Hand-over after the visit to a distributor for drone-racing clubs

They want a ready-built FPV racing quadcopter. Club pilots now lose evenings to building their own. The pilot adds a battery, plugs in, arms by radio and flies through goggles. Volume is 3,000 a year.

What they fixed:
- 215 mm between diagonal motors, with five-inch propellers.
- 12.5 N of static thrust from each rotor on a four-cell pack, 16.8 V when full.
- The pack weighs 170 g, has an XT60 plug and is held by the pilot's own 20 mm webbing strap. No hardware may press into the cells.
- At most 350 g without the pack.
- It goes into a race case with 320 x 320 x 110 mm inside, pack off, propellers and antenna on.

Club spares must fit:
- circuit boards on a 30.5 mm square of M3 screws
- motors on four M3 screws, on a 16 mm circle
- propellers with a 5 mm bore
- antennas with an SMA thread (1/4-36)
- analogue cameras with a 26 mm square case, 27 mm across the side bosses, and M2 threads in each side at the middle and 7 mm above it

Pilots set the camera's upward tilt themselves, at least from 20° to 40°, and it must stay there in flight. Video is 5.8 GHz and must switch down to 25 mW for events.

They fly over grass and dust in dry weather. Every race day the craft hits gates and the ground at speed. They want the frame to survive that, and a broken propeller changed between heats with hand tools.

The maker is a small shop for precision parts in metal and plastics. It cuts plates only from sheet that it already stocks, and assembles by hand with drivers, spanners and a soldering iron.

---

**What 50 N does to half a kilogram**

1. **Load case.** I budget 310 g for the craft. With the 170 g pack it flies at 0.48 kg, or 4.7 N. Four rotors give 4 x 12.5 = 50 N, so everything bolted on sees 50 / 0.48 = 104 m/s². Crashes are worse and cannot be bounded as neatly.

2. **Square X.** A 215 mm diagonal puts the motors 152 mm apart. The propellers sweep 129 mm, which leaves 23 mm between discs and makes the craft 281 mm square. Folding arms would pack smaller, but 281 mm already fits the case and a hinge would sit where the arm bends most.

3. **Pack underneath.** On the roof, the pack would press on thin plates with 0.17 x 104 = 18 N and crowd the antenna. Below, the strap hangs it from the thickest plate, with a 3 mm foam pad between. The strap goes round the body between the arm roots, under the boards. The ten screws through the body are countersunk flush.

**One plate, four arms**

4. **Arms and body in one piece.** Four loose arms clamped between two plates could be changed singly. But a 3.2 mm screw hole in an 11 mm arm removes 29% of its width exactly where it is clamped. I keep the arm whole and accept that a broken arm costs a base plate.

5. **Carbon-epoxy, 4 mm thick.** The full 11 mm arm starts 69 mm from the motor axis. Thrust gives 12.5 x 69 = 863 N·mm on a section modulus of 28.5 mm³, or 30 MPa. The shop's phenolic laminate, at roughly 100 MPa, would be enough to fly, but an arm of it would break at about 100 x 28.5 / 69 = 41 N at the motor, nine times the flying weight. Taking 7 GPa, it would also bend about 3.4 mm at full thrust, and tip the propeller inward by nearly 2 mm of its 3.6 mm gap to the camera cheek. Carbon-epoxy with fibres along all four arms is about five times as strong. At some 50 GPa it bends only 3.4 x 7 / 50 = 0.5 mm. The shop stocks none, so the base plate is bought in ready cut. It costs more, and weighs 50 g instead of 45 g.

6. **A roof in four pieces.** One large roof plate would cover the boards and be scrapped whole after a hit. Two identical rails, one turned over, leave a 15 mm slot over the boards. A brow plate and a tail plate tie them together at the ends. All are 1.5 mm thick and stand on six 30 mm aluminium standoffs.

**A camera that tilts between two plates**

7. **Height.** Between 15° and 45° the square body of the 26 mm case sweeps from 0.7 to 28.5 mm above the base. The 30 mm standoffs therefore leave 1.5 mm above it.

8. **Tilt and lock.** Two 1.5 mm cheeks stand in slots in base and rails. One M2 screw a side is the pivot. A second, 7 mm from it, runs in a curved slot that ends the travel and clamps. The 13 g camera pulls 1.3 N at about 5 mm, or 7 N·mm, so the lock screws need only about 1 N of friction. They have nylon patches, since liquid thread lock attacks the ABS case.

**Four rotors at 28,000 rpm**

9. **Direct-drive outrunners.** At 2,600 rpm/V the motor gives 3.67 mN·m/A: 0.11 N·m at 30 A and 0.15 N·m at 40 A. Its air gap is 11 mm from the axis. A motor with its rotor inside the same 28 mm case would have perhaps 7 mm, and would need half as much force again or a gearbox.

10. **Is the torque enough?** Ideal power for 12.5 N through this disc is about 250 W, which at 25,000 rpm is 0.095 N·m. The motor's 0.15 N·m leaves about a third for blade losses. That is plausible, but needs a thrust stand.

11. **Thrust path.** The pull runs from nut to shaft, then through an M2 screw and its washer into the lower bearing, the base's shoulder, four M3 screws and the arm. A 7 mm hole in the arm lets a driver reach the M2 screw with the motor in place.

12. **Propellers.** Three polycarbonate blades, since the material bends before it breaks. A blade of about 1 g centred 30 mm out pulls 0.001 x 0.030 x 2,932² = 260 N. Over 23 mm² near the hub that is 11 MPa. With bending I estimate 35 MPa at the root fillet, against 62 for the material, still to be tested.

**Power, signals and shaking**

13. **Two boards on the 30.5 mm square.** The speed controller, 30 A a channel, sits on 6 mm nylon spacers. The flight controller stands above it on silicone bobbins with no metal through them, so motor vibration reaches its gyro only through rubber and thin leads.

14. **Leads.** Three 20 AWG leads run along each arm in braid, and lie flat 2.2 mm under the spinning ring. Two 14 AWG leads go to the XT60. An eight-way link joins the boards. The camera's plug has three ways and the receiver's four, so the receiver's does not fit the camera's socket. The antenna lead has a loop of slack for lifting the tail plate. The receiver's whip stands off the front left arm on a cable tie.

15. **Bought parts.** Wound stators, magnets, shielded 4 x 9 x 4 bearings, camera, video transmitter, receiver, antenna, connectors, bobbins and screws.

**Making**

- Plates: routed from sheet, so inside corners have room for the cutter. The shop cuts the roof plates and cheeks from its phenolic laminate; the base plate comes in from a carbon supplier, cut and countersunk to its drawing.
- Standoffs, motor bases, bells: turned from aluminium bar and anodised. Bearing seats are bored in one chucking, to be in line.
- Shafts: turned, hardened and ground on the fits.
- Flux rings: turned from steel tube.
- Propellers: injection-moulded, 6,000 of each hand a year. Trailing edges are 0.5 mm and tips 1 mm thick, so that they fill. Bores are reamed.
- Circuit boards: etched in FR4 and reflowed.
- Battery pad: die-cut from self-adhesive foam.

**Assembly**

1. Press the bearings into the motor base and bond the stator on.
2. Press the shaft into the bell, bond on the ring, glue in the magnets, then balance the rotor.
3. Slide the rotor in; fit washer and screw.
4. Screw the motors to the base plate and sleeve their leads.
5. Fit receiver, aerial, spacers and speed controller; solder the motor leads.
6. Fit bobbins, flight controller and plugs.
7. Fit the standoffs, then the camera in its cheeks.
8. Lay on rails, brow and tail plate; drive six screws; push in the antenna lead.
9. Fit antenna and pad, and the propellers last.

In service, a propeller is one M5 nut. A motor is four screws, a strip of tape and three solder joints.

**Check against the brief**

- 215 mm diagonal, five-inch propellers: met.
- 12.5 N a rotor: to be tested.
- 350 g without pack: met on the 310 g estimate; to be weighed.
- Case 320 x 320 x 110 mm: met, at 281 x 281 x about 90 mm.
- 20 mm strap: met, but tight. The arm roots are 20.9 mm apart and the strap's edges touch the corner radii.
- Nothing hard against the cells: met. The screws are flush, and the foam pad holds the cells off the plate.
- Spares: met for boards (M3 on a 30.5 mm square), motor screws (M3 on a 16 mm circle), 5 mm bore, SMA thread (1/4-36) and camera (27 mm between the cheeks, M2 screws 7 mm apart).
- Tilt 20° to 40°: met, 15° to 45°. At 45° the lens clears the brow plate by 0.6 mm, of which play in the screw holes can take most.
- Tilt holds in flight: to be tested under vibration. By the sum above, the screws need little grip.
- 25 mW video: met by the bought 25 to 200 mW transmitter.
- Grass and dust: to be tested. Bearing shields are the only seals, and the boards are open.
- Propeller change between heats: met. One nut, 8 mm across flats, comes off with a spanner while the other hand holds the bell.
- Assembly with drivers, spanners and a soldering iron: missed. Bearings and shafts need a press, rotors a balancing machine, sleeves hot air and boards a reflow oven. The maker must be asked what it has. It must buy a hot-air gun if it has none, since the sleeves are shrunk in place; other work that it cannot do must be bought in finished.
- Frame survives race crashes: missed. A carbon arm holds about 5 x 41 = 205 N at the motor, over forty times the flying weight, less whatever the countersunk standoff holes just behind its root take away. But 0.48 kg landing on one motor at 10 m/s and stopped within 50 mm takes 0.48 x 10² / (2 x 0.05) = 480 N. Changing the base means stripping the craft. By this sum the base plate must be at least 4 x √(480 / 205) = 6.1 mm thick, which adds about 26 g and needs longer screws. How much more the arms need has to be worked out in crash tests of the whole frame, thin roof and cheeks included. The model doesn't have such arms.

Other weak spots:
- The carbon base plate screens radio, so the receiver's range must be tested with it.
- The XT60 mates with the pack's plug, but is rated at 60 A and sees up to 160 A for seconds. This stays open: the heat in plug and leads over a full-throttle burst has to be worked out. If it is too much, the speed controller must limit the current, at a cost in thrust, or the distributor must agree to a larger plug.
- The speed controller lies between the propeller discs, out of their wash. It needs the wind of flight, and must not run at full load on a bench without a fan. Its temperature in flight is still to be measured.

design.py (build123d, millimetres) builds the pieces and their assembly, and ends with product, the parts list, where each made piece names the folder of its shop programs. Its other words: bodies: what moves as one, the first standing still; joins: how the copies of a body hold; joints: a tree, each at 0 in the pose drawn; holds_by: the pair that keeps a setting, or hand, or load; flexible: thin and springy; stops: copies that meet at the end of a range; cables: drawn only; order: each copy with the way it comes from, and how far; show: about six seconds of the product at work; in_place: wound, tied or threaded where it sits; yearly: how many are made in a year; spec: the ratings, loads, sizes and flows of such a product; drives: what moves each axis; tools: tool points with their payload; balances: it walks, flies, swims or balances. Part 1 of 2:

FILE: design.py
"""Five-inch FPV racing quadcopter, 215 mm. X points forward, Y left, Z up."""
import math

from build123d import *


ON_FLOOR = (Align.CENTER, Align.CENTER, Align.MIN)
HANGING = (Align.CENTER, Align.CENTER, Align.MAX)

# Frame
DIAGONAL = 215
ARM_R = DIAGONAL / 2
ARM_W = 11
BASE_T = 4
PLATE_T = 1.5
PAD_L, PAD_W, PAD_T, PAD_CORNER = 66, 26, 3, 4  # battery pad; all screws over the cells are countersunk
DECK = PAD_T + BASE_T  # top of the base plate
BODY_W = 36.5  # a 20 mm battery strap goes round it between the arms, and straight across under the stack
GUARD = [(-16, ARM_W / 2), (-10, 7.3), (-2, 13.5), (13, 8.2), (11, 5.6), (16, 0)]  # half a motor pad, along and across its arm
NOSE = [(54.5, 0), (46, 10.5), (53.5, 15), (31, 23.2)]
TAIL = [(-31, 23.2), (-39.5, 18), (-42, 13), (-37, 6), (-37, 0)]
BASE_INNER_R, PLATE_INNER_R, TIP_R = 1.5, 1, 0.5
BASE_TIP_R, BASE_CHAMFER = 0.8, 0.6
M3_CLEAR, M2_CLEAR = 3.2, 2.2
M3_HEAD, M3_SINK = 6.72, 6.8  # ISO 10642
MOTOR_SCREW, ROOF_SCREW, FRAME_SCREW, STACK_SCREW, SHAFT_SCREW, CAMERA_SCREW = 7, 8, 10, 14, 4, 6  # lengths
SHAFT_RELIEF = 7
POST_FRONT, POST_MID, POST_REAR = (27.5, 21.5), (-25, 21.5), (-37, 14)
STANDOFF_L, STANDOFF_D, STANDOFF_WAIST, STANDOFF_END, STANDOFF_TAPER = 30, 5.5, 4.5, 7, 1.2
STANDOFF_THREAD, STANDOFF_DRILL = 7.5, 10
ROOF = DECK + STANDOFF_L
RAIL = [(47.5, 15), (19, 29.5), (7.5, 18.5), (-10.5, 18.5), (-19.5, 28), (-39.5, 17.5), (-41, 13), (-37.5, 10), (-32, 10), (-22, 7.5), (14, 7.5), (14, 12), (44.5, 12)]
RAIL_NOTCH_X, RAIL_NOTCH_Y, RAIL_NOTCH_D = (-18.5, -13.5, -8.5), 6.7, 3.6
RAIL_TIE_HOLE, RAIL_TIE_D = (-29, 15), 2.5
BROW = [(44.5, 12), (47.5, 15), (19, 29.5), (23, 18.5), (29.5, 14)]
BROW_FRONT, BROW_BACK = 49.3, 36.5
TAIL_PLATE = [(-42, 14), (-37, 19), (-33, 16.5), (-32.5, 9)]
TAIL_PLATE_FRONT, TAIL_PLATE_BACK = -35, -46.5
SMA_X, SMA_HOLE, SMA_THREAD = -40.5, 6.5, 6.35  # SMA, 1/4-36 UNS

# Camera and its cheeks
CHEEK_Y = 13.5  # inner face
CHEEK = [(23.5, STANDOFF_L), (23.5, 25), (28.5, 21.5), (28.5, 8), (25, 4), (25, 0), (52, 0), (52, 1.2), (49, 5.5), (44.5, STANDOFF_L)]
TOP_TABS, FOOT_TABS = [(25.5, 30.5), (35, 39.5)], [(28, 38)]  # from, to
TOP_TAB_H, FOOT_TAB_H = PLATE_T - 0.2, 3  # short of the plates' far faces
TAB_SLOT_W, TAB_RELIEF_D = 1.7, 1.4
PIVOT_X, PIVOT_H = 42.4, 15.2
CAMERA_TILT, CAMERA_LOW, CAMERA_HIGH = 30, 15, 45  # the lens then clears the brow plate by 0.6
LOCK_R, OUTER_ARC_R = 7, 10.7  # the lock screw stands above the pivot and runs in the first slot
CHEEK_ARCS = [(LOCK_R, 90 + CAMERA_LOW, CAMERA_HIGH - CAMERA_LOW), (LOCK_R, 200, 65), (OUTER_ARC_R, 125, 37), (OUTER_ARC_R, 192, 62)]  # radius, start, sweep
CAMERA_W, CAMERA_CORNER = 26, 2.5
CAMERA_BACK, CAMERA_SEAM, CAMERA_SHOULDER, CAMERA_NOSE = -7.5, -4.5, 3, 12.5  # along the lens, from the pivot
CAMERA_NOSE_D, LOCK_RING_D, LOCK_RING_END = 15, 14.4, 14.8
LOCK_NOTCHES, LOCK_NOTCH_W, LOCK_NOTCH_DEPTH = 6, 1.6, 0.5
LENS_THREAD, LENS_PITCH, LENS_D, LENS_END, GLASS_D = 12, 0.5, 16.5, 22.5, 13.6  # M12 x 0.5 board lens
LENS_START, LENS_NECK, SENSOR_T, CAMERA_THREAD = 4, 17, 1, 5.5
CAMERA_SOCKET = (6, 7.5)  # across and up on the back

# Motor, 2206 outrunner; heights are taken from the arm
MOUNT_R, LUG_D, LUG_H, WEB_R, WEB_FILLET = 8, 5.5, 3.2, 6.3, 1.7  # four M3 on a 16 mm cross
TUBE_D, TUBE_TOP, COLLAR_D = 10.96, 12.6, 12.2
BEARING_BORE, BEARING_D, BEARING_W, BEARING_RING = 4, 9, 4, 5.6  # 684ZZ
BALL_TRACK_R, BALL_D = 3.3, 1.6
BEARING_SEAT, JOURNAL_D = BEARING_D - 0.01, BEARING_BORE - 0.01  # the outer rings are pressed into seats bored in line; the journal slides through the inner ones by hand
LOWER_BEARING, UPPER_BEARING, SHOULDER_BORE = 2.4, TUBE_TOP - BEARING_W, 8
STATOR_D, STATOR_BORE, STATOR_Z, STATOR_H, SLOTS = 22, 11, 5, 6, 12
YOKE_D, TOOTH_W, SHOE_T, SLOT_MOUTH = 13, 1.6, 0.7, 1.4
COIL_IN, COIL_OUT, COIL_OVERHANG = 6.6, 10, 1
LEAD_OUT_R, LEAD_OUT_Z = 9.6, 1.2  # where the three leads leave the winding
BELL_D, RING_BORE, RING_Z, RING_H, RING_EDGE = 28, 26, 4.6, 7.5, 0.2
POLES, MAGNET_W, MAGNET_H, AIR_GAP, GLUE_LINE = 14, 4.2, 6.2, 0.2, 0.02
SPIGOT_Z, SPIGOT_BORE = 9.5, 24
MAGNET_TOP, MAGNET_SLOT = 11, MAGNET_W + 0.05  # the spigot is slotted, and its teeth space the magnets
RIM_Z, RIM_TOP, RIM_IN = RING_Z + RING_H, 13.5, 12.5
SEAT_D, SEAT_Z, CONE_TOP = 11, 17, 15.8
HUB_UNDER, HUB_UNDER_D, VAULT_Z, VAULT_R = 13.4, 8, 12.4, 10.5
WINDOWS, WINDOW_W, WINDOW_IN, WINDOW_OUT = 4, 4.8, 5.7, 11.8
LEDGE_R, LEDGE_D, LEDGE_Z = 8.8, 6.4, 14.4  # the step round each window
SCALLOP_IN, SCALLOP_OUT, SCALLOP_HALF, SCALLOP_FLOOR, SCALLOP_R = 8.2, 12.4, 44, 13.2, 1.25
SHAFT_D, STUD_D, SHAFT_TOP, THREAD_L = 5, 4.98, 30.8, 9  # M5, 6g; the stud slides through bell and propeller
SHAFT_PRESS, SHAFT_COLLAR, COLLAR_H, SHAFT_FLANGE = 0.03, 5.6, 0.2, 7  # the press fit holds the shaft while the lock nut is turned; the collar rests on the inner ring; the flange takes the nut's pull under the bell
SHAFT_HOLLOW_D, SHAFT_HOLLOW_L = 2, 8
END_PLAY, RETAINER_THREAD, RETAINER_DRILL = 0.15, 4.8, 6.5  # M2
EDGE, MOUTH = 0.3, 0.15  # lead-in chamfers, and those of tapped holes

HUB_D, HUB_H, DRAFT, ROOT_FILLET, NUT_SEAT_BLEND = 13, 7, 1, 2, 4
HUB_BORE = SHAFT_D  # reamed, so that the stud centres the propeller within 0.02
BLADES, CAMBER = 3, 0.05
AEROFOIL = [0, 0.55, 0.88, 1, 0.96, 0.84, 0.68, 0.5, 0]  # share of the thickness, from the round nose to the trailing edge
STATIONS = [(1 - math.cos(math.pi * k / (len(AEROFOIL) - 1))) / 2 for k in range(len(AEROFOIL))]  # share of the chord
BLADE = [  # radius; leading edge across, up; trailing edge across, up; thickness
    (3.5, 3, 5.2, -3.2, 2.8, 2.8),
    (8, 4.9, 6.4, -5.8, 1.9, 2.5),
    (13, 5.9, 7.5, -7.9, 0.6, 1.9),
    (19, 6.2, 8.6, -8.8, 0.5, 1.6),
    (26, 5.9, 9.4, -9.2, 1.6, 1.4),
    (33, 5.4, 9.5, -9.1, 2.8, 1.3),
    (40, 4.6, 9.2, -8.6, 3.8, 1.2),
    (47, 3.5, 8.6, -7.8, 4.4, 1.2),
    (53, 2.3, 8, -7, 4.8, 1.2),
    (57.5, 1.2, 7.4, -6.4, 4.9, 1.2),
    (60.3, 0, 6.8, -6.1, 4.8, 1.1),
    (62.1, -2, 6, -6.4, 4.5, 1.1),
    (63.2, -4.2, 5.1, -7, 4.1, 1),
    (63.9, -6, 4.3, -7.6, 3.7, 1),
]  # the trailing edges are rounded off at 0.5 thick and the tips are 1 thick, so that they fill
NUT_FLANGE, NUT_FLATS, NUT_HEX_TOP, NUT_CROWN, NUT_H = 11, 8, 5, 7.8, 6.8
ROTORS = [  # name, bearing of its arm, hand (1: anticlockwise), bearing of its first blade
    ("front right", -45, 1, 17),
    ("front left", 45, -1, 39),
    ("rear left", 135, 1, 76),
    ("rear right", -135, -1, -134),
]

# Board stack
STACK_PITCH, BOARD_W, BOARD_T, BOARD_CORNER = 30.5, 36, 1.6, 2.75  # 30.5 mm flight stack
LOWER_POST, UPPER_POST, POST_FLATS, STACK_NUT_H = 6, 6, 5.5, 2.4
# The upper posts are rubber bobbins: no metal runs through them. The flight controller rides on them at about 140 Hz sideways and 310 Hz upright
DAMPER_T, DAMPER_WAIST, DAMPER_PLATE, DAMPER_STUD = 2.6, 4.6, 0.5, 4.5
DAMPER_FOOT = UPPER_POST - DAMPER_T - DAMPER_PLATE
ESC_Z = DECK + LOWER_POST
FC_Z = ESC_Z + BOARD_T + UPPER_POST
ESC_WING_L, ESC_W = 28, 43.6
MOTOR_PAD_X, MOTOR_PAD_Y, MOTOR_PAD_HOLE, SOLDER_D = (11.8, 7.4, 3), 20.2, 1.6, 3.4
BATTERY_TAB_L, BATTERY_TAB_RIGHT, FRONT_TAB_L, FRONT_TAB_W = 12, 9.8, 5, 24  # the front tab carries ceramic capacitors and the gates' regulator
BATTERY_PAD, BATTERY_PAD_HOLE, BATTERY_NOTCH_L, BATTERY_NOTCH_W = (-25.8, 5), 2.4, 8, 3.6  # the notch parts plus from minus
VTX_AT, VTX_SIZE = (0, -6), (19, 20, 2.9)
MMCX_AT, MMCX_L, MMCX_W = (-17.5, -8.7), 5, 3.6  # leaves a socket spanner room at the nut beside it
SH_DEPTH, SH_H, SH_PITCH, SH_ENTRY, SH_PROUD, SH_GRIP = 4.25, 2.9, 1, 3, 1.7, 0.04  # JST SH
SOCKET_X, CAMERA_SOCKET_Y, RECEIVER_SOCKET_Y = 17.5, -8.3, 8.6  # mouths at the front edge; the two that hang from the flight controller pass beside the link socket below, so that only the bobbins carry the board
RECEIVER_WAYS = 4  # one more than the camera's and the buzzer's, so that its plug fits neither
BUZZER_SOCKET = (7, 17.5)
USB_AT, USB_SIZE = (-1.8, 18.5), (7.5, 5.5, 2.6)  # USB micro-B, under the board
RECEIVER_X, RECEIVER_SIZE = 21, (18, 11, 3)  # ahead of the battery strap's way
CAPACITOR_AT, CAPACITOR_D, CAPACITOR_L = (-24, 14.3), 8, 8  # stands on the speed controller
CAPACITOR_PITCH, CAPACITOR_LEG, CAPACITOR_HOLE = 3.5, 0.6, 0.8

# Leads and antenna
PHASE_WIRE, BATTERY_WIRE, SIGNAL_WIRE, COAX = 1.8, 3.4, 0.7, 1.13  # 20, 14 and 30 AWG
BRAID_FROM, BRAID_L, BRAID_D, BRAID_BORE, SHRINK_WALL = 48, 36, 4.8, 4, 0.25
SHRINK_D = BRAID_D + 2 * SHRINK_WALL
SHRINK_L, BOOT_L, SHRINK_LAP, BOOT_FLAT = 7, 15, 2, 9  # the boot lies flat from 9 beyond the braid, 2.2 under the spinning ring
# The receiver's aerial is a quarter-wave whip, shrunk onto the tail of a cable tie that stands off the front left arm
TIE_R, TIE_W, TIE_T, TIE_HEAD = 41, 2.5, 1, (4.7, 3.6, 5)
WHIP_FROM, WHIP_L = 16, 31  # across the arm
PLUG_AT, PLUG_ROLL = (-106, -21.5, DECK + 8.3), 30
XT60_W, XT60_T, XT60_L, XT60_PITCH, HOOD_L = 15.7, 8.2, 16, 7.2, 8  # XT60
SMA_FLATS, SMA_STUD, SMA_NUT_H, SMA_WASHER_T, SMA_TAIL = 8, 11, 2.2, 0.6, 9.5
TAIL_PLATE_Z = ROOF + PLATE_T
COUPLING_Z, COUPLING_H, STEM_BOOT_H, STEM_D = TAIL_PLATE_Z + 5.5, 9.2, 13, 3.4
HEAD_Z, HEAD_H, HEAD_CORE_D = 36.7, 13, 19  # from the coupling's lower end
LOBES, LOBE_REACH, LOBE_W, LOBE_H, DISH_FLAT, HEAD_EDGE = 4, 15.3, 9.4, 23, 5, 3.6


def polar(radius, angle):
    return radius * math.cos(math.radians(angle)), radius * math.sin(math.radians(angle))


def both_sides(*points):
    return [(x, side * y) for x, y in points for side in (1, -1)]


def mirrored(half):
    """The whole outline from its half on +Y."""
    return half + [(x, -y) for x, y in reversed(half) if y]


def on_arm(bearing, along, across=0):
    (x, y), (u, v) = polar(along, bearing), polar(across, bearing + 90)
    return x + u, y + v


def rounded(points, inner, outer):
    """A polygon whose inside corners have the cutter's room and whose points are broken."""
    with BuildSketch(mode=Mode.PRIVATE) as outline:
        with BuildLine():
            Polyline(points, close=True)
        make_face()
        turns = [(b[0] - a[0]) * (c[1] - b[1]) - (b[1] - a[1]) * (c[0] - b[0]) for a, b, c in zip(points[-1:] + points, points, points[1:] + points[:1])]
        sense = sum(a[0] * b[1] - b[0] * a[1] for a, b in zip(points, points[1:] + points[:1]))
        for radius, side in ((inner, -1), (outer, 1)):
            corners = [Vector(p) for p, turn in zip(points, turns) if side * sense * turn > 1e-6]
            if radius and corners:
                fillet([v for v in outline.vertices() if any((Vector(v) - c).length < 1e-4 for c in corners)], radius)
    return outline.sketch


def turned(points):
    """The half section of a round piece, as radius and height."""
    with BuildSketch(Plane.XZ, mode=Mode.PRIVATE) as section:
        with BuildLine():
            Polyline(points, close=True)
        make_face()
    return section.sketch


def drill_point(diameter):
    return diameter / 2 / math.tan(math.radians(59))


STANDOFF_PLACES = both_sides(POST_FRONT, POST_MID, POST_REAR)
STACK_PLACES = both_sides((STACK_PITCH / 2, STACK_PITCH / 2), (-STACK_PITCH / 2, STACK_PITCH / 2))
SUNK_PLACES = STANDOFF_PLACES + STACK_PLACES
MOTOR_PLACES = [polar(ARM_R, bearing) for _, bearing, _, _ in ROTORS]
MOUNT_PLACES = [(x + u, y + v) for x, y in MOTOR_PLACES for u, v in (polar(MOUNT_R, 90 * k) for k in range(4))]
MOTOR_PADS = both_sides(*[(end * x, MOTOR_PAD_Y) for x in MOTOR_PAD_X for end in (1, -1)])
TAB_Y = CHEEK_Y + PLATE_T / 2


def tab_slot_length(tab):
    return tab[1] - tab[0] + TAB_SLOT_W - 0.6


def make_base_plate():
    arm = [(ARM_R + u, v) for u, v in mirrored(GUARD)]
    root = BODY_W / 2 - ARM_W / 2 * math.sqrt(2)
    front, rear = ([on_arm(bearing, u, -v) for u, v in arm] for bearing in (45, 135))
    nose, tail = (NOSE[-1][0], NOSE[-1][0] - (BODY_W / 2 - root)), (TAIL[0][0], -TAIL[0][0] - (BODY_W / 2 - root))
    half = NOSE[:-1] + [nose] + front + [(root, BODY_W / 2), (-root, BODY_W / 2)] + rear + [tail] + TAIL[1:-1]
    with BuildPart() as plate:
        with BuildSketch():
            add(rounded(mirrored(half), BASE_INNER_R, BASE_TIP_R))
            for tab in FOOT_TABS:
                with Locations(*both_sides((sum(tab) / 2, TAB_Y))):
                    SlotOverall(tab_slot_length(tab), TAB_SLOT_W, mode=Mode.SUBTRACT)
        extrude(amount=BASE_T)
        chamfer(plate.faces().sort_by(Axis.Z)[-1].outer_wire().edges(), BASE_CHAMFER)
        with Locations(*[Pos(x, y) * Rot(180, 0, 0) for x, y in SUNK_PLACES]):
            CounterSinkHole(M3_CLEAR / 2, M3_SINK / 2, counter_sink_angle=90)
        with Locations(*MOUNT_PLACES):
            Hole(M3_CLEAR / 2)
        with Locations(*MOTOR_PLACES):
            Hole(SHAFT_RELIEF / 2)
    return plate.part


def make_roof_rail():
    with BuildPart() as rail:
        with BuildSketch() as outline:
            add(rounded(RAIL, PLATE_INNER_R, TIP_R))
            with Locations(*[(x, RAIL_NOTCH_Y) for x in RAIL_NOTCH_X]):
                Circle(RAIL_NOTCH_D / 2, mode=Mode.SUBTRACT)
            for tab in TOP_TABS:
                with Locations((sum(tab) / 2, TAB_Y)):
                    SlotOverall(tab_slot_length(tab), TAB_SLOT_W, mode=Mode.SUBTRACT)
        extrude(amount=PLATE_T)
        with Locations(POST_FRONT, POST_MID, POST_REAR):
            Hole(M3_CLEAR / 2)
        with Locations(RAIL_TIE_HOLE):
            Hole(RAIL_TIE_D / 2)
    return rail.part


def bridge_outline(wing, first_apex, last_apex):
    """Two wings, joined at each end by an arc across the middle."""
    other = [(x, -y) for x, y in wing]
    with BuildSketch(mode=Mode.PRIVATE) as outline:
        with BuildLine():
            Polyline(wing)
            ThreePointArc(wing[-1], (last_apex, 0), other[-1])
            Polyline(other)
            ThreePointArc(other[0], (first_apex, 0), wing[0])
        make_face()
        fillet(outline.vertices(), PLATE_INNER_R)
    return outline.sketch


def make_brow_plate():
    with BuildPart() as plate:
        extrude(bridge_outline(BROW, BROW_FRONT, BROW_BACK), amount=PLATE_T, dir=(0, 0, 1))
        with Locations(*both_sides(POST_FRONT)):
            Hole(M3_CLEAR / 2)
    return plate.part


def make_tail_plate():
    with BuildPart() as plate:
        extrude(bridge_outline(TAIL_PLATE, TAIL_PLATE_BACK, TAIL_PLATE_FRONT), amount=PLATE_T, dir=(0, 0, 1))
        with Locations(*both_sides(POST_REAR)):
            Hole(M3_CLEAR / 2)
        with Locations((SMA_X, 0)):
            Hole(SMA_HOLE / 2)
    return plate.part


def make_camera_cheek():
    with BuildPart() as cheek:
        with BuildSketch():
            add(rounded(CHEEK, BASE_INNER_R, TIP_R))
            for tabs, edge, height in ((TOP_TABS, STANDOFF_L, TOP_TAB_H), (FOOT_TABS, 0, -FOOT_TAB_H)):
                for start, end in tabs:
                    with Locations(((start + end) / 2, edge + height / 2)):
                        Rectangle(end - start, abs(height))
                    with Locations((start - TAB_RELIEF_D / 2, edge), (end + TAB_RELIEF_D / 2, edge)):
                        Circle(TAB_RELIEF_D / 2, mode=Mode.SUBTRACT)  # lets the shoulder seat
            for radius, start, sweep_angle in CHEEK_ARCS:
                with BuildLine(mode=Mode.PRIVATE) as arc:
                    CenterArc((PIVOT_X, PIVOT_H), radius, start, sweep_angle)
                SlotArc(arc.wire(), M2_CLEAR, mode=Mode.SUBTRACT)
        extrude(amount=PLATE_T)
        with Locations((PIVOT_X, PIVOT_H)):
            Hole(M2_CLEAR / 2)
    return cheek.part


def make_standoff():
    end, waist, middle = STANDOFF_D / 2, STANDOFF_WAIST / 2, STANDOFF_L / 2
    half = [(0, STANDOFF_DRILL + drill_point(2.5)), (1.25, STANDOFF_DRILL), (1.25, STANDOFF_THREAD), (1.5, STANDOFF_THREAD), (1.5, MOUTH), (1.5 + MOUTH, 0),
            (end - EDGE, 0), (end, EDGE), (end, STANDOFF_END), (waist, STANDOFF_END + STANDOFF_TAPER)]
    with BuildPart() as standoff:
        revolve(turned(half + [(r, 2 * middle - z) for r, z in reversed(half)]), Axis.Z)
    return standoff.part


def make_battery_pad():
    with BuildPart() as pad:
        with BuildSketch():
            RectangleRounded(PAD_L, PAD_W, PAD_CORNER)
        extrude(amount=PAD_T)
    return pad.part


def motor_foot():
    """Four lugs round the bearing tube."""
    with BuildSketch(mode=Mode.PRIVATE) as foot:
        Circle(WEB_R)
        for angle in (0, 90):
            SlotCenterToCenter(2 * MOUNT_R, LUG_D, rotation=angle)
        fillet([v for v in foot.vertices() if abs(Vector(v).length - WEB_R) < 0.01], WEB_FILLET)
    return foot.sketch


def make_motor_base():
    seat, shoulder, tube = BEARING_SEAT / 2, SHOULDER_BORE / 2, TUBE_D / 2
    with BuildPart() as base:
        extrude(motor_foot(), amount=LUG_H)
        revolve(turned([(0, LUG_H), (COLLAR_D / 2, LUG_H), (COLLAR_D / 2, STATOR_Z), (tube, STATOR_Z), (tube, TUBE_TOP - EDGE), (tube - EDGE, TUBE_TOP), (0, TUBE_TOP)]), Axis.Z)
        revolve(turned([(0, 0), (seat + EDGE, 0), (seat, EDGE), (seat, LOWER_BEARING + BEARING_W), (shoulder, LOWER_BEARING + BEARING_W),
                        (shoulder, UPPER_BEARING), (seat, UPPER_BEARING), (seat, TUBE_TOP - EDGE), (seat + EDGE, TUBE_TOP), (0, TUBE_TOP)]), Axis.Z, mode=Mode.SUBTRACT)
        with PolarLocations(MOUNT_R, 4):
            Hole(1.5)
    return base.part


def bell_scallop():
    """The shallow lens round the outer end of a window."""
    x, y = polar(SCALLOP_OUT, SCALLOP_HALF)
    with BuildSketch(mode=Mode.PRIVATE) as lens:
        with BuildLine():
            ThreePointArc((x, -y), (SCALLOP_OUT, 0), (x, y))
            ThreePointArc((x, y), (SCALLOP_IN, 0), (x, -y))
        make_face()
        fillet(lens.vertices(), SCALLOP_R)
    return lens.sketch


BELL_TOP = [(SHAFT_D / 2, SEAT_Z), (SEAT_D / 2, SEAT_Z), (SEAT_D / 2, CONE_TOP), (RIM_IN, RIM_TOP), (BELL_D / 2 - 0.6, RIM_TOP), (BELL_D / 2, RIM_TOP - 0.6)]
SPIGOT_R = RING_BORE / 2 - GLUE_LINE


def make_motor_bell():
    under = [(BELL_D / 2, RIM_Z), (SPIGOT_R, RIM_Z), (SPIGOT_R, SPIGOT_Z + EDGE), (SPIGOT_R - EDGE, SPIGOT_Z), (SPIGOT_BORE / 2, SPIGOT_Z), (SPIGOT_BORE / 2, VAULT_Z),
             (VAULT_R, VAULT_Z), (HUB_UNDER_D / 2, HUB_UNDER), (SHAFT_D / 2 + EDGE, HUB_UNDER), (SHAFT_D / 2, HUB_UNDER + EDGE)]
    with BuildPart() as bell:
        revolve(turned(BELL_TOP + under), Axis.Z)
        with BuildSketch(Plane.XY.offset(SCALLOP_FLOOR)):
            with PolarLocations(0, WINDOWS):
                add(bell_scallop())
        extrude(amount=SEAT_Z, mode=Mode.SUBTRACT)
        with BuildSketch(Plane.XY.offset(LEDGE_Z)):
            with PolarLocations(LEDGE_R, WINDOWS):
                Circle(LEDGE_D / 2)
        extrude(amount=SEAT_Z, mode=Mode.SUBTRACT)
        with BuildSketch():
            with PolarLocations((WINDOW_IN + WINDOW_OUT) / 2, WINDOWS):
                SlotOverall(WINDOW_OUT - WINDOW_IN, WINDOW_W)
        extrude(amount=SEAT_Z, mode=Mode.SUBTRACT)
        with PolarLocations(SPIGOT_R, POLES):
            Box(MAGNET_SLOT, MAGNET_SLOT, MAGNET_TOP, align=ON_FLOOR, mode=Mode.SUBTRACT)
    return bell.part


def make_flux_ring():
    inner, outer, top, edge = RING_BORE / 2, BELL_D / 2, RING_Z + RING_H, RING_EDGE
    with BuildPart() as ring:
        revolve(turned([(inner, RING_Z), (outer - edge, RING_Z), (outer, RING_Z + edge), (outer, top), (inner + edge, top), (inner, top - edge)]), Axis.Z)
    return ring.part


SHAFT_END = LOWER_BEARING - END_PLAY


def make_motor_shaft():
    journal, seat, stud, collar, flange, hollow = (d / 2 for d in (JOURNAL_D, SHAFT_D + SHAFT_PRESS, STUD_D, SHAFT_COLLAR, SHAFT_FLANGE, SHAFT_HOLLOW_D))
    with BuildPart() as shaft:
        revolve(turned([(0, SHAFT_END + RETAINER_DRILL + drill_point(1.6)), (0.8, SHAFT_END + RETAINER_DRILL), (0.8, SHAFT_END + RETAINER_THREAD), (1, SHAFT_END + RETAINER_THREAD), (1, SHAFT_END + MOUTH), (1 + MOUTH, SHAFT_END),
                        (journal - EDGE, SHAFT_END), (journal, SHAFT_END + EDGE), (journal, TUBE_TOP), (collar, TUBE_TOP), (collar, TUBE_TOP + COLLAR_H),
                        (flange, TUBE_TOP + COLLAR_H), (flange, HUB_UNDER), (seat, HUB_UNDER), (seat, SEAT_Z - EDGE),
                        (stud, SEAT_Z), (stud, SHAFT_TOP - 0.5), (stud - 0.5, SHAFT_TOP), (hollow + MOUTH, SHAFT_TOP), (hollow, SHAFT_TOP - MOUTH), (hollow, SHAFT_TOP - SHAFT_HOLLOW_L),
                        (0, SHAFT_TOP - SHAFT_HOLLOW_L - drill_point(SHAFT_HOLLOW_D))]), Axis.Z)
    return shaft.part


def make_magnet():
    with BuildPart() as magnet:
        with BuildSketch(Plane.XY.offset(MAGNET_TOP)):
            Circle(RING_BORE / 2 - GLUE_LINE)
            Circle(STATOR_D / 2 + AIR_GAP, mode=Mode.SUBTRACT)
            Rectangle(RING_BORE, MAGNET_W, align=(Align.MIN, Align.CENTER), mode=Mode.INTERSECT)
        extrude(amount=-MAGNET_H)
    return magnet.part


def make_stator_core():
    with BuildPart() as core:
        with BuildSketch(Plane.XY.offset(STATOR_Z)):
            Circle(STATOR_D / 2)
            Circle(STATOR_D / 2 - SHOE_T, mode=Mode.SUBTRACT)
            with PolarLocations(STATOR_D / 2, SLOTS, 180 / SLOTS):
                Rectangle(4 * SHOE_T, SLOT_MOUTH, mode=Mode.SUBTRACT)
            with PolarLocations((STATOR_D - SHOE_T) / 4, SLOTS):
                Rectangle((STATOR_D - SHOE_T) / 2, TOOTH_W)
            Circle(YOKE_D / 2)
            Circle(STATOR_BORE / 2, mode=Mode.SUBTRACT)
        extrude(amount=STATOR_H)
    return core.part


def make_stator_winding():
    """Twelve coils, AabBCcaABbcC in delta, tied by their crossovers; the leads leave toward -X."""
    height, middle = STATOR_H + 2 * COIL_OVERHANG, STATOR_Z + STATOR_H / 2
    with BuildPart(mode=Mode.PRIVATE) as coil:
        for radius, width in ((COIL_IN, 3.2), (COIL_OUT, 4.2)):
            with BuildSketch(Plane.YZ.offset(radius)):
                with Locations((0, middle)):
                    RectangleRounded(width, height, 1.3)
        loft()
        with Locations((COIL_OUT, 0, middle)):
            Box(STATOR_D, TOOTH_W, STATOR_H, mode=Mode.SUBTRACT)
    with BuildPart() as winding:
        with PolarLocations(0, SLOTS):
            add(coil.part)
        revolve(turned([(7, 3.9), (8, 3.9), (8, 4.6), (7, 4.6)]), Axis.Z)
        with Locations((-LEAD_OUT_R, 0, LEAD_OUT_Z - 1)):
            Box(2.2, 3 * PHASE_WIRE, 4.2, align=(Align.MIN, Align.CENTER, Align.MIN))
    return winding.part


def make_ring(bore, outside, height):
    with BuildPart() as ring:
        Cylinder(outside / 2, height, align=ON_FLOOR)
        Hole(bore / 2)
    return ring.part


def make_bearing_inner():
    with BuildPart() as ring:
        add(make_ring(BEARING_BORE, BEARING_RING, BEARING_W))
        with Locations((0, 0, BEARING_W / 2)):
            Torus(BALL_TRACK_R, BALL_D / 2 + 0.03, mode=Mode.SUBTRACT)
    return ring.part


def make_bearing_outer():
    inner, race, outer = BEARING_RING / 2 + 0.05, 3.8, BEARING_D / 2
    with BuildPart() as ring:
        revolve(turned([(inner, EDGE), (race, EDGE), (race, 0), (outer, 0), (outer, BEARING_W), (race, BEARING_W), (race, BEARING_W - EDGE), (inner, BEARING_W - EDGE)]), Axis.Z)
        with Locations((0, 0, BEARING_W / 2)):
            Torus(BALL_TRACK_R, BALL_D / 2)
    return ring.part


def blade_line(row, lift=0, hand=1):
    """Points from leading to trailing edge: the camber line, or with lift 1 or -1 the back or the face."""
    radius, lead_y, lead_z, trail_y, trail_z, thickness = row
    chord = math.hypot(lead_y - trail_y, lead_z - trail_z)
    depth = thickness * chord / (lead_y - trail_y)
    return [Vector(radius, hand * (lead_y + s * (trail_y - lead_y)), lead_z + s * (trail_z - lead_z) + 4 * CAMBER * chord * s * (1 - s) + lift * fullness * depth / 2) for s, fullness in zip(STATIONS, AEROFOIL)]


def blade_section(row, hand):
    """One smooth curve, from the middle of the face round both edges."""
    back, face, middle = blade_line(row, 1, hand), blade_line(row, -1, hand), len(AEROFOIL) // 2
    points = [*face[middle:0:-1], *back, *face[-2:middle:-1]]
    return Face(Wire([Edge.make_spline(points, periodic=True, parameters=list(range(len(points) + 1)))]))


def make_propeller(hand):
    """The blades are blended into an overlong hub, whose two seats are then cut."""
    lean = math.tan(math.radians(DRAFT)) * HUB_H
    with BuildPart(mode=Mode.PRIVATE) as blade:
        loft([blade_section(row, hand) for row in BLADE])
    with BuildPart() as propeller:
        with Locations((0, 0, HUB_H / 2)):
            Cone(HUB_D / 2 + lean / 2, HUB_D / 2 - 1.5 * lean, 2 * HUB_H, rotation=(0, 0, 180 / BLADES))
        with PolarLocations(0, BLADES):
            add(blade.part)
        fillet([e for e in propeller.edges().filter_by(GeomType.BSPLINE) if all(math.hypot((e @ t).X, (e @ t).Y) < HUB_D / 2 + lean for t in (0, 0.5, 1))], ROOT_FILLET)
        with BuildSketch(Plane.XZ):
            with BuildLine():
                seat = Line((0, HUB_H), (HUB_D / 2 + EDGE, HUB_H))
                blend = JernArc(seat @ 1, (1, 0), NUT_SEAT_BLEND, 90)
                Polyline(blend @ 1, ((blend @ 1).X, 2 * HUB_H), (0, 2 * HUB_H), seat @ 0)
            make_face()
            Rectangle(HUB_D, HUB_H, align=(Align.MIN, Align.MAX))
        revolve(axis=Axis.Z, mode=Mode.SUBTRACT)
        with Locations(Rot(180, 0, 0)):
            CounterSinkHole(HUB_BORE / 2, HUB_BORE / 2 + EDGE, counter_sink_angle=90)
    return propeller.part


def make_propeller_ccw():
    return make_propeller(1)


def make_propeller_cw():
    return make_propeller(-1)


def make_propeller_nut():
    corner = NUT_FLATS / math.sqrt(3)
    with BuildPart() as nut:
        with BuildSketch():
            RegularPolygon(corner, 6)
        extrude(amount=NUT_HEX_TOP)
        revolve(turned([(0, 0), (corner + 0.1, 0), (corner + 0.1, NUT_HEX_TOP - 0.5), (NUT_CROWN / 2, NUT_HEX_TOP), (0, NUT_HEX_TOP)]), Axis.Z, mode=Mode.INTERSECT)
        revolve(turned([(0, 0), (NUT_FLANGE / 2, 0), (NUT_FLANGE / 2, 0.9), (NUT_CROWN / 2, 1.8), (NUT_CROWN / 2, NUT_H - 0.5), (NUT_CROWN / 2 - 0.4, NUT_H), (0, NUT_H)]), Axis.Z)
        with Locations((0, 0, NUT_H)):
            CounterBoreHole(SHAFT_D / 2, 3.3, NUT_H - NUT_HEX_TOP)
    return nut.part


def make_nut_insert():
    return make_ring(SHAFT_D, 6.6, NUT_H - NUT_HEX_TOP)


def shank(diameter, length):
    tip = 0.12 * diameter
    return [(0, -length), (diameter / 2 - tip, -length), (diameter / 2, tip - length), (diameter / 2, 0)]


def make_button_screw(length):
    """ISO 7380, M3."""
    with BuildPart() as screw:
        with BuildSketch(Plane.XZ):
            with BuildLine():
                Polyline((0, 1.65), *shank(3, length), (2.85, 0), (2.85, 0.25))
                RadiusArc((2.85, 0.25), (1.25, 1.65), -3.2)
                Line((1.25, 1.65), (0, 1.65))
            make_face()
        revolve(axis=Axis.Z)
        with BuildSketch(Plane.XY.offset(1.65)):
            RegularPolygon(1, 6, major_radius=False)
        extrude(amount=-1.1, mode=Mode.SUBTRACT)
    return screw.part


def make_sunk_screw(length):
    """ISO 10642, M3; the origin is in the head's top face."""
    with BuildPart() as screw:
        revolve(turned([*shank(3, length)[:-1], (1.5, (3 - M3_HEAD) / 2), (M3_HEAD / 2, 0), (0, 0)]), Axis.Z)
        with BuildSketch():
            RegularPolygon(1, 6, major_radius=False)
        extrude(amount=-1.1, mode=Mode.SUBTRACT)
    return screw.part


def make_pan_screw(length):
    """ISO 7045, M2."""
    with BuildPart() as screw:
        revolve(turned([*shank(2, length), (2, 0), (2, 0.7), (1.7, 1.25), (1.2, 1.6), (0, 1.6)]), Axis.Z)
        with Locations((0, 0, 1.6)):
            for angle in (0, 90):
                Box(2, 0.45, 0.9, rotation=(0, 0, angle), align=HANGING, mode=Mode.SUBTRACT)
    return screw.part


def make_hex_nut(bore, flats, height):
    corner = flats / math.sqrt(3)
    with BuildPart() as nut:
        with BuildSketch():
            RegularPolygon(corner, 6)
        extrude(amount=height)
        revolve(turned([(bore / 2, 0), (flats / 2 - 0.05, 0), (corner + 0.05, 0.35), (corner + 0.05, height - 0.35), (flats / 2 - 0.05, height), (bore / 2, height)]), Axis.Z, mode=Mode.INTERSECT)
    return nut.part


def make_stack_post(height):
    with BuildPart() as post:
        with BuildSketch():
            RegularPolygon(POST_FLATS / 2, 6, major_radius=False)
        extrude(amount=height)
        Hole(1.5)
    return post.part


def make_damper():
    """The waisted rubber between a bobbin's tapped foot and its stud."""
    with BuildPart() as damper:
        with BuildSketch(Plane.XZ):
            with BuildLine():
                flank = ThreePointArc((POST_FLATS / 2, 0), (DAMPER_WAIST / 2, DAMPER_T / 2), (POST_FLATS / 2, DAMPER_T))
                Polyline(flank @ 1, (0, DAMPER_T), (0, 0), flank @ 0)
            make_face()
        revolve(axis=Axis.Z)
    return damper.part


def make_damper_stud():
    """The board is clamped on z = 0."""
    with BuildPart() as stud:
        with BuildSketch():
            RegularPolygon(POST_FLATS / 2, 6, major_radius=False)
        extrude(amount=-DAMPER_PLATE)
        revolve(turned([(r, -z) for r, z in (*shank(3, DAMPER_STUD), (0, 0))]), Axis.Z)
    return stud.part


def make_speed_controller():
    half, tail = BOARD_W / 2, -BOARD_W / 2 - BATTERY_TAB_L
    with BuildPart() as board:
        with BuildSketch() as outline:
            RectangleRounded(BOARD_W, BOARD_W, BOARD_CORNER)
            RectangleRounded(ESC_WING_L, ESC_W, 1)
            with Locations((half, 0)):
                RectangleRounded(2 * FRONT_TAB_L, FRONT_TAB_W, 1)
            with Locations((tail, half)):
                RectangleRounded(-tail, half + BATTERY_TAB_RIGHT, 2, align=(Align.MIN, Align.MAX))
            with Locations((tail, 0)):
                SlotOverall(2 * BATTERY_NOTCH_L, BATTERY_NOTCH_W, mode=Mode.SUBTRACT)
            corners = [*both_sides((ESC_WING_L / 2, half), (-ESC_WING_L / 2, half), (half, FRONT_TAB_W / 2), (tail, BATTERY_NOTCH_W / 2)), (-half, -BATTERY_TAB_RIGHT)]
            fillet([v for v in outline.vertices() if any((Vector(v) - Vector(p)).length < 0.01 for p in corners)], 1)
        extrude(amount=BOARD_T)
        with Locations(*STACK_PLACES):
            Hole(M3_CLEAR / 2)
        with Locations(*MOTOR_PADS):
            Hole(MOTOR_PAD_HOLE / 2)
        with Locations(*both_sides(BATTERY_PAD)):
            Hole(BATTERY_PAD_HOLE / 2)
        with Locations(CAPACITOR_AT), GridLocations(0, CAPACITOR_PITCH, 1, 2):
            Hole(CAPACITOR_HOLE / 2)
    return board.part


def make_flight_controller():
    with BuildPart() as board:
        with BuildSketch():
            RectangleRounded(BOARD_W, BOARD_W, BOARD_CORNER)
        extrude(amount=BOARD_T)
        with Locations(*STACK_PLACES):
            Hole(M3_CLEAR / 2)
    return board.part


def make_solder_joint():
    """A bead under its pad that wraps the board's edge, toward +Y."""
    with BuildPart() as joint:
        with Locations((0, 0.9, -0.3)):
            Sphere(SOLDER_D / 2)
        with Locations((0, ESC_W / 2 - MOTOR_PAD_Y, 0)):
            Box(2 * SOLDER_D, 2 * SOLDER_D, BOARD_T, align=(Align.CENTER, Align.MAX, Align.MIN), mode=Mode.SUBTRACT)
    return joint.part


def make_module(size, corner):
    with BuildPart() as module:
        with BuildSketch():
            RectangleRounded(size[0], size[1], corner)
        extrude(amount=size[2])
        fillet(module.edges().group_by(Axis.Z)[-1], corner / 2)
    return module.part


def make_socket(ways):
    """JST SH, side entry; its mouth is at the origin and faces +X."""
    with BuildPart() as socket:
        Box(SH_DEPTH, ways * SH_PITCH + 2, SH_H, align=(Align.MAX, Align.CENTER, Align.MIN))
        with Locations((0, 0, SH_H / 2)):
            Box(SH_ENTRY, ways * SH_PITCH + 0.8, SH_H - 1, align=(Align.MAX, Align.CENTER, Align.CENTER), mode=Mode.SUBTRACT)
    return socket.part


def make_plug(ways):
    with BuildPart() as plug:
        with Locations((0, 0, SH_H / 2)):
            Box(SH_ENTRY, ways * SH_PITCH + 0.8 + SH_GRIP, SH_H - 1, align=(Align.MAX, Align.CENTER, Align.CENTER))
            Box(SH_PROUD, ways * SH_PITCH + 2, SH_H - 0.2, align=(Align.MIN, Align.CENTER, Align.CENTER))
    return plug.part


def make_usb_socket():
    width, depth, height = USB_SIZE
    with BuildPart() as socket:
        with BuildSketch(Plane.XZ):
            with Locations((0, height / 2)):
                RectangleRounded(width, height, 0.7)
        extrude(amount=depth)
        with BuildSketch(Plane.XZ):
            with Locations((0, height / 2)):
                RectangleRounded(6.9, 1.85, 0.5)
                Rectangle(5, 0.6, mode=Mode.SUBTRACT)
        extrude(amount=3.5, mode=Mode.SUBTRACT)
    return socket.part


def make_mmcx_socket():
    with BuildPart() as socket:
        Box(MMCX_L, MMCX_W, MMCX_W, align=(Align.MIN, Align.CENTER, Align.CENTER))
        chamfer(socket.edges().filter_by(Axis.X).group_by(Axis.Z)[-1], 0.8)
        with BuildSketch(Plane.YZ):
            Circle(1.2)
        extrude(amount=2.5, mode=Mode.SUBTRACT)
    return socket.part


ELBOW_X, ELBOW_TAIL = -3, 5


def make_mmcx_elbow():
    with BuildPart() as elbow:
        with Locations((ELBOW_X, 0, 0)):
            Box(3.4, 3.4, 3.4)
        for radius, length in ((1.5, ELBOW_X), (1.2, 2.5)):
            with BuildSketch(Plane.YZ):
                Circle(radius)
            extrude(amount=length)
        with BuildSketch(Plane.XZ):
            with Locations((ELBOW_X, 0)):
                Circle(1)
        extrude(amount=-ELBOW_TAIL)
    return elbow.part


def make_sma_socket():
    """Bulkhead jack; the flange bears on z = 0."""
    with BuildPart() as socket:
        with BuildSketch():
            RegularPolygon(SMA_FLATS / 2, 6, major_radius=False)
        extrude(amount=-2)
        revolve(turned([(0, -SMA_TAIL), (1.4, -SMA_TAIL), (1.4, -4.5), (2.6, -4.5), (2.6, -1), (SMA_THREAD / 2, -1), (SMA_THREAD / 2, SMA_STUD), (0, SMA_STUD)]), Axis.Z)
    return socket.part


def make_antenna_coupling():
    with BuildPart() as coupling:
        with BuildSketch(Plane.XY.offset(2.4)):
            RegularPolygon(SMA_FLATS / 2, 6, major_radius=False)
        extrude(amount=5.4)
        revolve(turned([(0, 0), (3.9, 0), (3.9, 2.4), (4.7, 3), (4.7, 7.2), (3.9, 7.8), (0, 7.8)]), Axis.Z, mode=Mode.INTERSECT)
        Cylinder(3.8, COUPLING_H, align=ON_FLOOR)
        Cylinder(SMA_THREAD / 2, TAIL_PLATE_Z + SMA_STUD - COUPLING_Z, align=ON_FLOOR, mode=Mode.SUBTRACT)
    return coupling.part


def make_antenna_head():
    boot, sag = COUPLING_H + STEM_BOOT_H, (LOBE_H - HEAD_H) / 2
    dish = ((LOBE_REACH - DISH_FLAT) ** 2 + sag ** 2) / (2 * sag)
    with BuildPart() as head:
        with BuildSketch() as plan:
            Circle(HEAD_CORE_D / 2)
            for k in range(LOBES // 2):
                SlotOverall(2 * LOBE_REACH, LOBE_W, rotation=45 + 360 / LOBES * k)
            fillet([v for v in plan.vertices() if abs(Vector(v).length - HEAD_CORE_D / 2) < 0.01 and abs(v.Y) > 1], 4)
        extrude(amount=LOBE_H, both=True)
        for side in (1, -1):
            with BuildSketch(Plane.XZ):
                with BuildLine():
                    rise = JernArc((DISH_FLAT, side * HEAD_H / 2), (1, 0), dish, side * 60)
                    Polyline(rise @ 1, ((rise @ 1).X, side * 2 * LOBE_H), (0, side * 2 * LOBE_H), (0, side * HEAD_H / 2), rise @ 0)
                make_face()
            revolve(axis=Axis.Z, mode=Mode.SUBTRACT)
        walls = [f for f in head.faces() if abs(f.center().Z) < 0.1]
        fillet([e for wall in walls for e in wall.edges() if abs(e.center().Z) > 1], HEAD_EDGE)
        revolve(turned([(0, COUPLING_H - HEAD_Z), (3.5, COUPLING_H - HEAD_Z), (2.6, boot - HEAD_Z), (STEM_D / 2, boot - HEAD_Z), (STEM_D / 2, -HEAD_H / 2 - 3), (3, -HEAD_H / 2 + 0.5), (0, -HEAD_H / 2 + 0.5)]), Axis.Z)
    return head.part


def make_camera_case():
    """The lens looks along +X; the pivot is the Y axis."""
    with BuildPart() as case:
        with BuildSketch(Plane.YZ.offset(CAMERA_SEAM)):
            RectangleRounded(CAMERA_W, CAMERA_W, CAMERA_CORNER)
        extrude(amount=CAMERA_SHOULDER - CAMERA_SEAM)
        for x, width, corner in ((CAMERA_SHOULDER, CAMERA_W, CAMERA_CORNER), (5.3, 21.6, 4), (8.3, 17.4, 6), (CAMERA_NOSE, CAMERA_NOSE_D, CAMERA_NOSE_D / 2 - 0.1)):
            with BuildSketch(Plane.YZ.offset(x)):
                RectangleRounded(width, width, corner)
        loft()
        with Locations((0, 0, 0), (0, 0, LOCK_R)):
            Cylinder(2.5, 2 * CHEEK_Y, rotation=(90, 0, 0))
        for side in (1, -1):
            with BuildSketch(Plane.XZ.offset(side * CHEEK_Y)):
                with Locations((0, 0), (0, LOCK_R)):
                    Circle(1)
            extrude(amount=-side * CAMERA_THREAD, mode=Mode.SUBTRACT)
        with BuildSketch(Plane.YZ.offset(CAMERA_NOSE)):
            Circle(LENS_THREAD / 2)
        extrude(amount=CAMERA_SEAM - CAMERA_NOSE, mode=Mode.SUBTRACT)
        with BuildSketch(Plane.YZ.offset(CAMERA_SEAM)):
            Rectangle(17, CAMERA_W - 3)
        extrude(amount=SENSOR_T, mode=Mode.SUBTRACT)
        with BuildSketch(Plane.YZ.offset(CAMERA_SEAM)):
            Rectangle(14.5, CAMERA_W - 6)
        extrude(amount=6, mode=Mode.SUBTRACT)
    return case.part


def make_camera_back():
    with BuildPart() as back:
        with BuildSketch(Plane.YZ.offset(CAMERA_BACK)):
            RectangleRounded(CAMERA_W, CAMERA_W, CAMERA_CORNER)
        extrude(amount=CAMERA_SEAM - CAMERA_BACK)
        chamfer(back.edges().group_by(Axis.X)[0], 1)
        with Locations((CAMERA_BACK, *CAMERA_SOCKET)):
            Box(SH_ENTRY, 3 * SH_PITCH + 0.8, SH_H - 1, align=(Align.MIN, Align.CENTER, Align.CENTER), mode=Mode.SUBTRACT)
    return back.part


def make_camera_sensor():
    with BuildPart() as sensor:
        with BuildSketch(Plane.YZ.offset(CAMERA_SEAM)):
            Rectangle(16.9, CAMERA_W - 3.1)
        extrude(amount=SENSOR_T)
        with BuildSketch(Plane.YZ.offset(CAMERA_SEAM + SENSOR_T)):
            Rectangle(10, 9)
        extrude(amount=2)
    return sensor.part


def make_camera_lens():
    """Along Z, like its lock ring and glass."""
    thread, head = LENS_THREAD / 2, LENS_D / 2
    with BuildPart() as lens:
        revolve(turned([(0, LENS_START), (thread, LENS_START), (thread, LENS_NECK), (6.5, LENS_NECK + 0.2), (head, 19.8), (head, LENS_END - 0.4), (head - 0.4, LENS_END), (GLASS_D / 2, LENS_END), (GLASS_D / 2, LENS_END - 2), (0, LENS_END - 2)]), Axis.Z)
    return lens.part


def make_lock_ring():
    with BuildPart() as ring:
        with BuildSketch(Plane.XY.offset(CAMERA_NOSE)):
            Circle(LOCK_RING_D / 2)
            Circle(LENS_THREAD / 2, mode=Mode.SUBTRACT)
        extrude(amount=LOCK_RING_END - CAMERA_NOSE)
        chamfer(ring.edges().filter_by(GeomType.CIRCLE).group_by(SortBy.RADIUS)[-1], 0.4)
        with PolarLocations(LOCK_RING_D / 2, LOCK_NOTCHES):
            Box(2 * LOCK_NOTCH_DEPTH, LOCK_NOTCH_W, LOCK_RING_END, align=ON_FLOOR, mode=Mode.SUBTRACT)
    return ring.part


def make_lens_glass():
    with BuildPart() as glass:
        with BuildSketch(Plane.XZ):
            with BuildLine():
                Polyline((0, LENS_END + 0.3), (0, LENS_END - 2), (GLASS_D / 2, LENS_END - 2), (GLASS_D / 2, LENS_END - 1))
                TangentArc((0, LENS_END + 0.3), (GLASS_D / 2, LENS_END - 1), tangent=(1, 0))
            make_face()
        revolve(axis=Axis.Z)
    return glass.part


def make_braid():
    picks = 18
    with BuildPart() as braid:
        for k in range(picks + 1):
            with BuildSketch(Plane.YZ.offset(BRAID_L * k / picks)):
                RegularPolygon(BRAID_D / 2, 8, rotation=20 * (k % 2))
        loft(ruled=True)
        with BuildSketch(Plane.YZ):
            Circle(BRAID_BORE / 2)
        extrude(amount=BRAID_L, mode=Mode.SUBTRACT)
    return braid.part


def make_heat_shrink():
    """Laps the braid from z = 0 on, and closes on the wires toward -Z."""
    with BuildPart() as sleeve:
        revolve(turned([(BRAID_D / 2, SHRINK_LAP), (BRAID_D / 2, 0), (BRAID_BORE / 2, -1), (BRAID_BORE / 2, SHRINK_LAP - SHRINK_L), (BRAID_BORE / 2 + SHRINK_WALL, SHRINK_LAP - SHRINK_L),
                        (BRAID_BORE / 2 + SHRINK_WALL, -1.5), (SHRINK_D / 2, -0.3), (SHRINK_D / 2, SHRINK_LAP)]), Axis.Z)
    return sleeve.part

def make_motor_boot():
    """Heat-shrink that lays the three wires side by side on the arm, to pass under the bell."""
    round_end, flat_end = (BRAID_D + 0.02, BRAID_D, 0), (3 * PHASE_WIRE + 0.2, 2 * (LEAD_OUT_Z - SHRINK_WALL), SHRINK_D / 2 - LEAD_OUT_Z)
    with BuildPart() as boot:
        for wall, mode in ((SHRINK_WALL, Mode.ADD), (0, Mode.SUBTRACT)):
            for x, (width, height, drop) in ((-SHRINK_LAP, round_end), (1, round_end), (BOOT_FLAT, flat_end), (BOOT_L - SHRINK_LAP, flat_end)):
                with BuildSketch(Plane.YZ.offset(x)):
                    with Locations((0, -drop)):
                        SlotOverall(width + 2 * wall, height + 2 * wall)
            loft(ruled=True, mode=mode)
    return boot.part


def make_aerial_tie():
    """Drawn tight round an arm that runs along X with its top at z = 0; the tail points along +Y."""
    with BuildPart() as tie:
        with BuildSketch(Plane.YZ):
            with Locations((0, -BASE_T / 2)):
                RectangleRounded(ARM_W + 2 * TIE_T, BASE_T + 2 * TIE_T, TIE_T)
                Rectangle(ARM_W, BASE_T, mode=Mode.SUBTRACT)
            Rectangle(WHIP_FROM + WHIP_L, TIE_T, align=(Align.MIN, Align.MIN))
        extrude(amount=TIE_W / 2, both=True)
        with Locations((0, ARM_W / 2, 0)):
            Box(*TIE_HEAD, align=(Align.CENTER, Align.MIN, Align.CENTER))
    return tie.part


def make_aerial_sleeve():
    """Heat-shrink over the tie's tail and the whip that lies on it."""
    with BuildPart() as sleeve:
        for wall, mode in ((SHRINK_WALL, Mode.ADD), (0, Mode.SUBTRACT)):
            with BuildSketch(Plane.XZ.offset(-WHIP_FROM)):
                with Locations((0, TIE_T / 2)):
                    Rectangle(TIE_W + 2 * wall, TIE_T + 2 * wall)
                with Locations((0, TIE_T + COAX / 2)):
                    Circle(COAX / 2 + wall + 0.02)
            extrude(amount=-WHIP_L - 1, mode=mode)
    return sleeve.part


def xt60_section(grow):
    """Flat on the plus side, at +Z; bevelled on the minus side."""
    w, t, bevel = XT60_W / 2 + grow, XT60_T / 2 + grow, 2.6
    return rounded(mirrored([(w, t), (bevel - w, t), (-w, t - bevel)]), 0, 0.6)


XT60_PLANE = Plane((0, 0, 0), x_dir=(0, 0, 1), z_dir=(-1, 0, 0))


def make_battery_plug():
    with BuildPart() as plug:
        with BuildSketch(XT60_PLANE.offset(HOOD_L)):
            add(xt60_section(0))
        extrude(amount=XT60_L)
        with BuildSketch(XT60_PLANE.offset(HOOD_L + XT60_L)):
            add(xt60_section(-0.9))
            with Locations((XT60_PITCH / 2, 0), (-XT60_PITCH / 2, 0)):
                Circle(1.75, mode=Mode.SUBTRACT)
        extrude(amount=-8, mode=Mode.SUBTRACT)
    return plug.part


def make_plug_hood():
    with BuildPart() as hood:
        for x, width, depth in ((0, 13.5, 6.4), (HOOD_L / 2, XT60_W, XT60_T), (HOOD_L, XT60_W, XT60_T)):
            with BuildSketch(XT60_PLANE.offset(x)):
                RectangleRounded(width, depth, 2.8)
        loft(ruled=True)
        with BuildSketch(XT60_PLANE):
            with Locations((XT60_PITCH / 2, 0), (-XT60_PITCH / 2, 0)):
                Circle(BATTERY_WIRE / 2 + 0.4)
        extrude(amount=HOOD_L, mode=Mode.SUBTRACT)
    return hood.part


def make_capacitor():
    with BuildPart() as can:
        r = CAPACITOR_D / 2
        revolve(turned([(0, 0), (r - 0.4, 0), (r, 0.4), (r, 1.4), (r - 0.4, 2), (r, 2.6), (r, CAPACITOR_L - 0.5), (r - 0.5, CAPACITOR_L), (0, CAPACITOR_L)]), Axis.Z)
        with GridLocations(0, CAPACITOR_PITCH, 1, 2):
            Cylinder(CAPACITOR_LEG / 2, BOARD_T + 1, align=HANGING)
    return can.part


# Places
MOTORS = [Pos(x, y, DECK) for x, y in MOTOR_PLACES]
ARMS = [Rot(0, 0, bearing) for _, bearing, _, _ in ROTORS]
STATORS = [motor * arm for motor, arm in zip(MOTORS, ARMS)]
BELLS = [motor * Rot(0, 0, 45) for motor in MOTORS]
PROPELLERS = [motor * Pos(0, 0, SEAT_Z) * Rot(0, 0, blade) for motor, (_, _, _, blade) in zip(MOTORS, ROTORS)]
CAMERA = Pos(PIVOT_X, 0, DECK + PIVOT_H) * Rot(0, -CAMERA_TILT, 0)
LENS = CAMERA * Rot(0, 90, 0)
FLIP = Rot(180, 0, 0)
ESC_TOP, FC_TOP = ESC_Z + BOARD_T, FC_Z + BOARD_T
LINK_SOCKETS = [Pos(SOCKET_X, 0, ESC_TOP), Pos(SOCKET_X, 0, FC_TOP)]
LEAD_SOCKET, RECEIVER_SOCKET = (Pos(SOCKET_X, y, FC_Z) * FLIP for y in (CAMERA_SOCKET_Y, RECEIVER_SOCKET_Y))
CAMERA_PLUG = CAMERA * Pos(CAMERA_BACK, CAMERA_SOCKET[0], CAMERA_SOCKET[1] - SH_H / 2) * Rot(0, 0, 180)
MMCX = Pos(*MMCX_AT, FC_TOP + MMCX_W / 2)
BATTERY_PLUG = Pos(PLUG_AT) * Rot(-PLUG_ROLL, 0, 0)
AERIAL = ARMS[1] * Pos(TIE_R, 0, DECK)

if __name__ == "__main__":
    base_plate, roof_rail, brow_plate, tail_plate, camera_cheek = make_base_plate(), make_roof_rail(), make_brow_plate(), make_tail_plate(), make_camera_cheek()
    standoff, battery_pad = make_standoff(), make_battery_pad()
    motor_base, motor_bell, flux_ring, motor_shaft = make_motor_base(), make_motor_bell(), make_flux_ring(), make_motor_shaft()
    magnet, stator_core, stator_winding = make_magnet(), make_stator_core(), make_stator_winding()
    bearing_inner, bearing_outer = make_bearing_inner(), make_bearing_outer()
    propeller_ccw, propeller_cw, propeller_nut, nut_insert = make_propeller_ccw(), make_propeller_cw(), make_propeller_nut(), make_nut_insert()
    motor_screw, roof_screw, frame_screw, stack_screw = make_button_screw(MOTOR_SCREW), make_button_screw(ROOF_SCREW), make_sunk_screw(FRAME_SCREW), make_sunk_screw(STACK_SCREW)
    shaft_screw, camera_screw = make_pan_screw(SHAFT_SCREW), make_pan_screw(CAMERA_SCREW)
    washer, damper, damper_stud = make_ring(2.2, 5, 0.3), make_damper(), make_damper_stud()
    lower_post, upper_post, stack_nut = make_stack_post(LOWER_POST), make_stack_post(DAMPER_FOOT), make_hex_nut(3, POST_FLATS, STACK_NUT_H)
    socket_8, plug_8, socket_3, plug_3 = make_socket(8), make_plug(8), make_socket(3), make_plug(3)
    braid, heat_shrink, motor_boot, solder_joint = make_braid(), make_heat_shrink(), make_motor_boot(), make_solder_joint()
    assembly = Compound(children=[
        Pos(0, 0, PAD_T) * base_plate,  # Base plate-1
        Location() * battery_pad,  # Battery pad-1
        *[Pos(x, y, DECK) * standoff for x, y in STANDOFF_PLACES],  # Standoff
        *[Pos(x, y, PAD_T) * FLIP * frame_screw for x, y in STANDOFF_PLACES],  # Frame screw
        Pos(0, 0, ROOF) * roof_rail,  # Roof rail-1
        Pos(0, 0, ROOF + PLATE_T) * FLIP * roof_rail,  # Roof rail-2
        Pos(0, 0, ROOF + PLATE_T) * brow_plate,  # Brow plate-1
        Pos(0, 0, TAIL_PLATE_Z) * tail_plate,  # Tail plate-1
        *[Pos(x, y, ROOF + layers * PLATE_T) * roof_screw for (x, y), layers in zip(STANDOFF_PLACES, (2, 2, 1, 1, 2, 2))],  # Roof screw
        *[Pos(0, y, DECK) * Rot(90, 0, 0) * camera_cheek for y in (CHEEK_Y + PLATE_T, -CHEEK_Y)],  # Camera cheek
        CAMERA * make_camera_case(),  # Camera case-1
        CAMERA * make_camera_back(),  # Camera back-1
        CAMERA * make_camera_sensor(),  # Camera sensor-1
        LENS * make_camera_lens(),  # Camera lens-1
        LENS * make_lock_ring(),  # Lens lock ring-1
        LENS * make_lens_glass(),  # Lens glass-1
        *[CAMERA * Pos(0, 0, z) * Rot(-90 * side, 0, 0) * Pos(0, 0, CHEEK_Y + PLATE_T) * camera_screw for side in (1, -1) for z in (0, LOCK_R)],  # Camera screw
        *[motor * motor_base for motor in MOTORS],  # Motor base
        *[stator * stator_core for stator in STATORS],  # Stator core
        *[stator * stator_winding for stator in STATORS],  # Stator winding
        *[motor * Pos(0, 0, z) * bearing_outer for motor in MOTORS for z in (LOWER_BEARING, UPPER_BEARING)],  # Bearing outer ring
        *[motor * Pos(0, 0, z) * bearing_inner for motor in MOTORS for z in (LOWER_BEARING, UPPER_BEARING)],  # Bearing inner ring
        *[motor * motor_shaft for motor in MOTORS],  # Motor shaft
        *[bell * motor_bell for bell in BELLS],  # Motor bell
        *[bell * flux_ring for bell in BELLS],  # Flux ring
        *[bell * Rot(0, 0, 360 / POLES * k) * magnet for bell in BELLS for k in range(0, POLES, 2)],  # North magnet
        *[bell * Rot(0, 0, 360 / POLES * k) * magnet for bell in BELLS for k in range(1, POLES, 2)],  # South magnet
        *[motor * Pos(0, 0, SHAFT_END) * FLIP * washer for motor in MOTORS],  # Shaft washer
        *[motor * Pos(0, 0, SHAFT_END - 0.3) * FLIP * shaft_screw for motor in MOTORS],  # Shaft screw
        *[Pos(x, y, PAD_T) * FLIP * motor_screw for x, y in MOUNT_PLACES],  # Motor screw
        *[place * propeller_ccw for place in PROPELLERS[0::2]],  # Propeller CCW
        *[place * propeller_cw for place in PROPELLERS[1::2]],  # Propeller CW
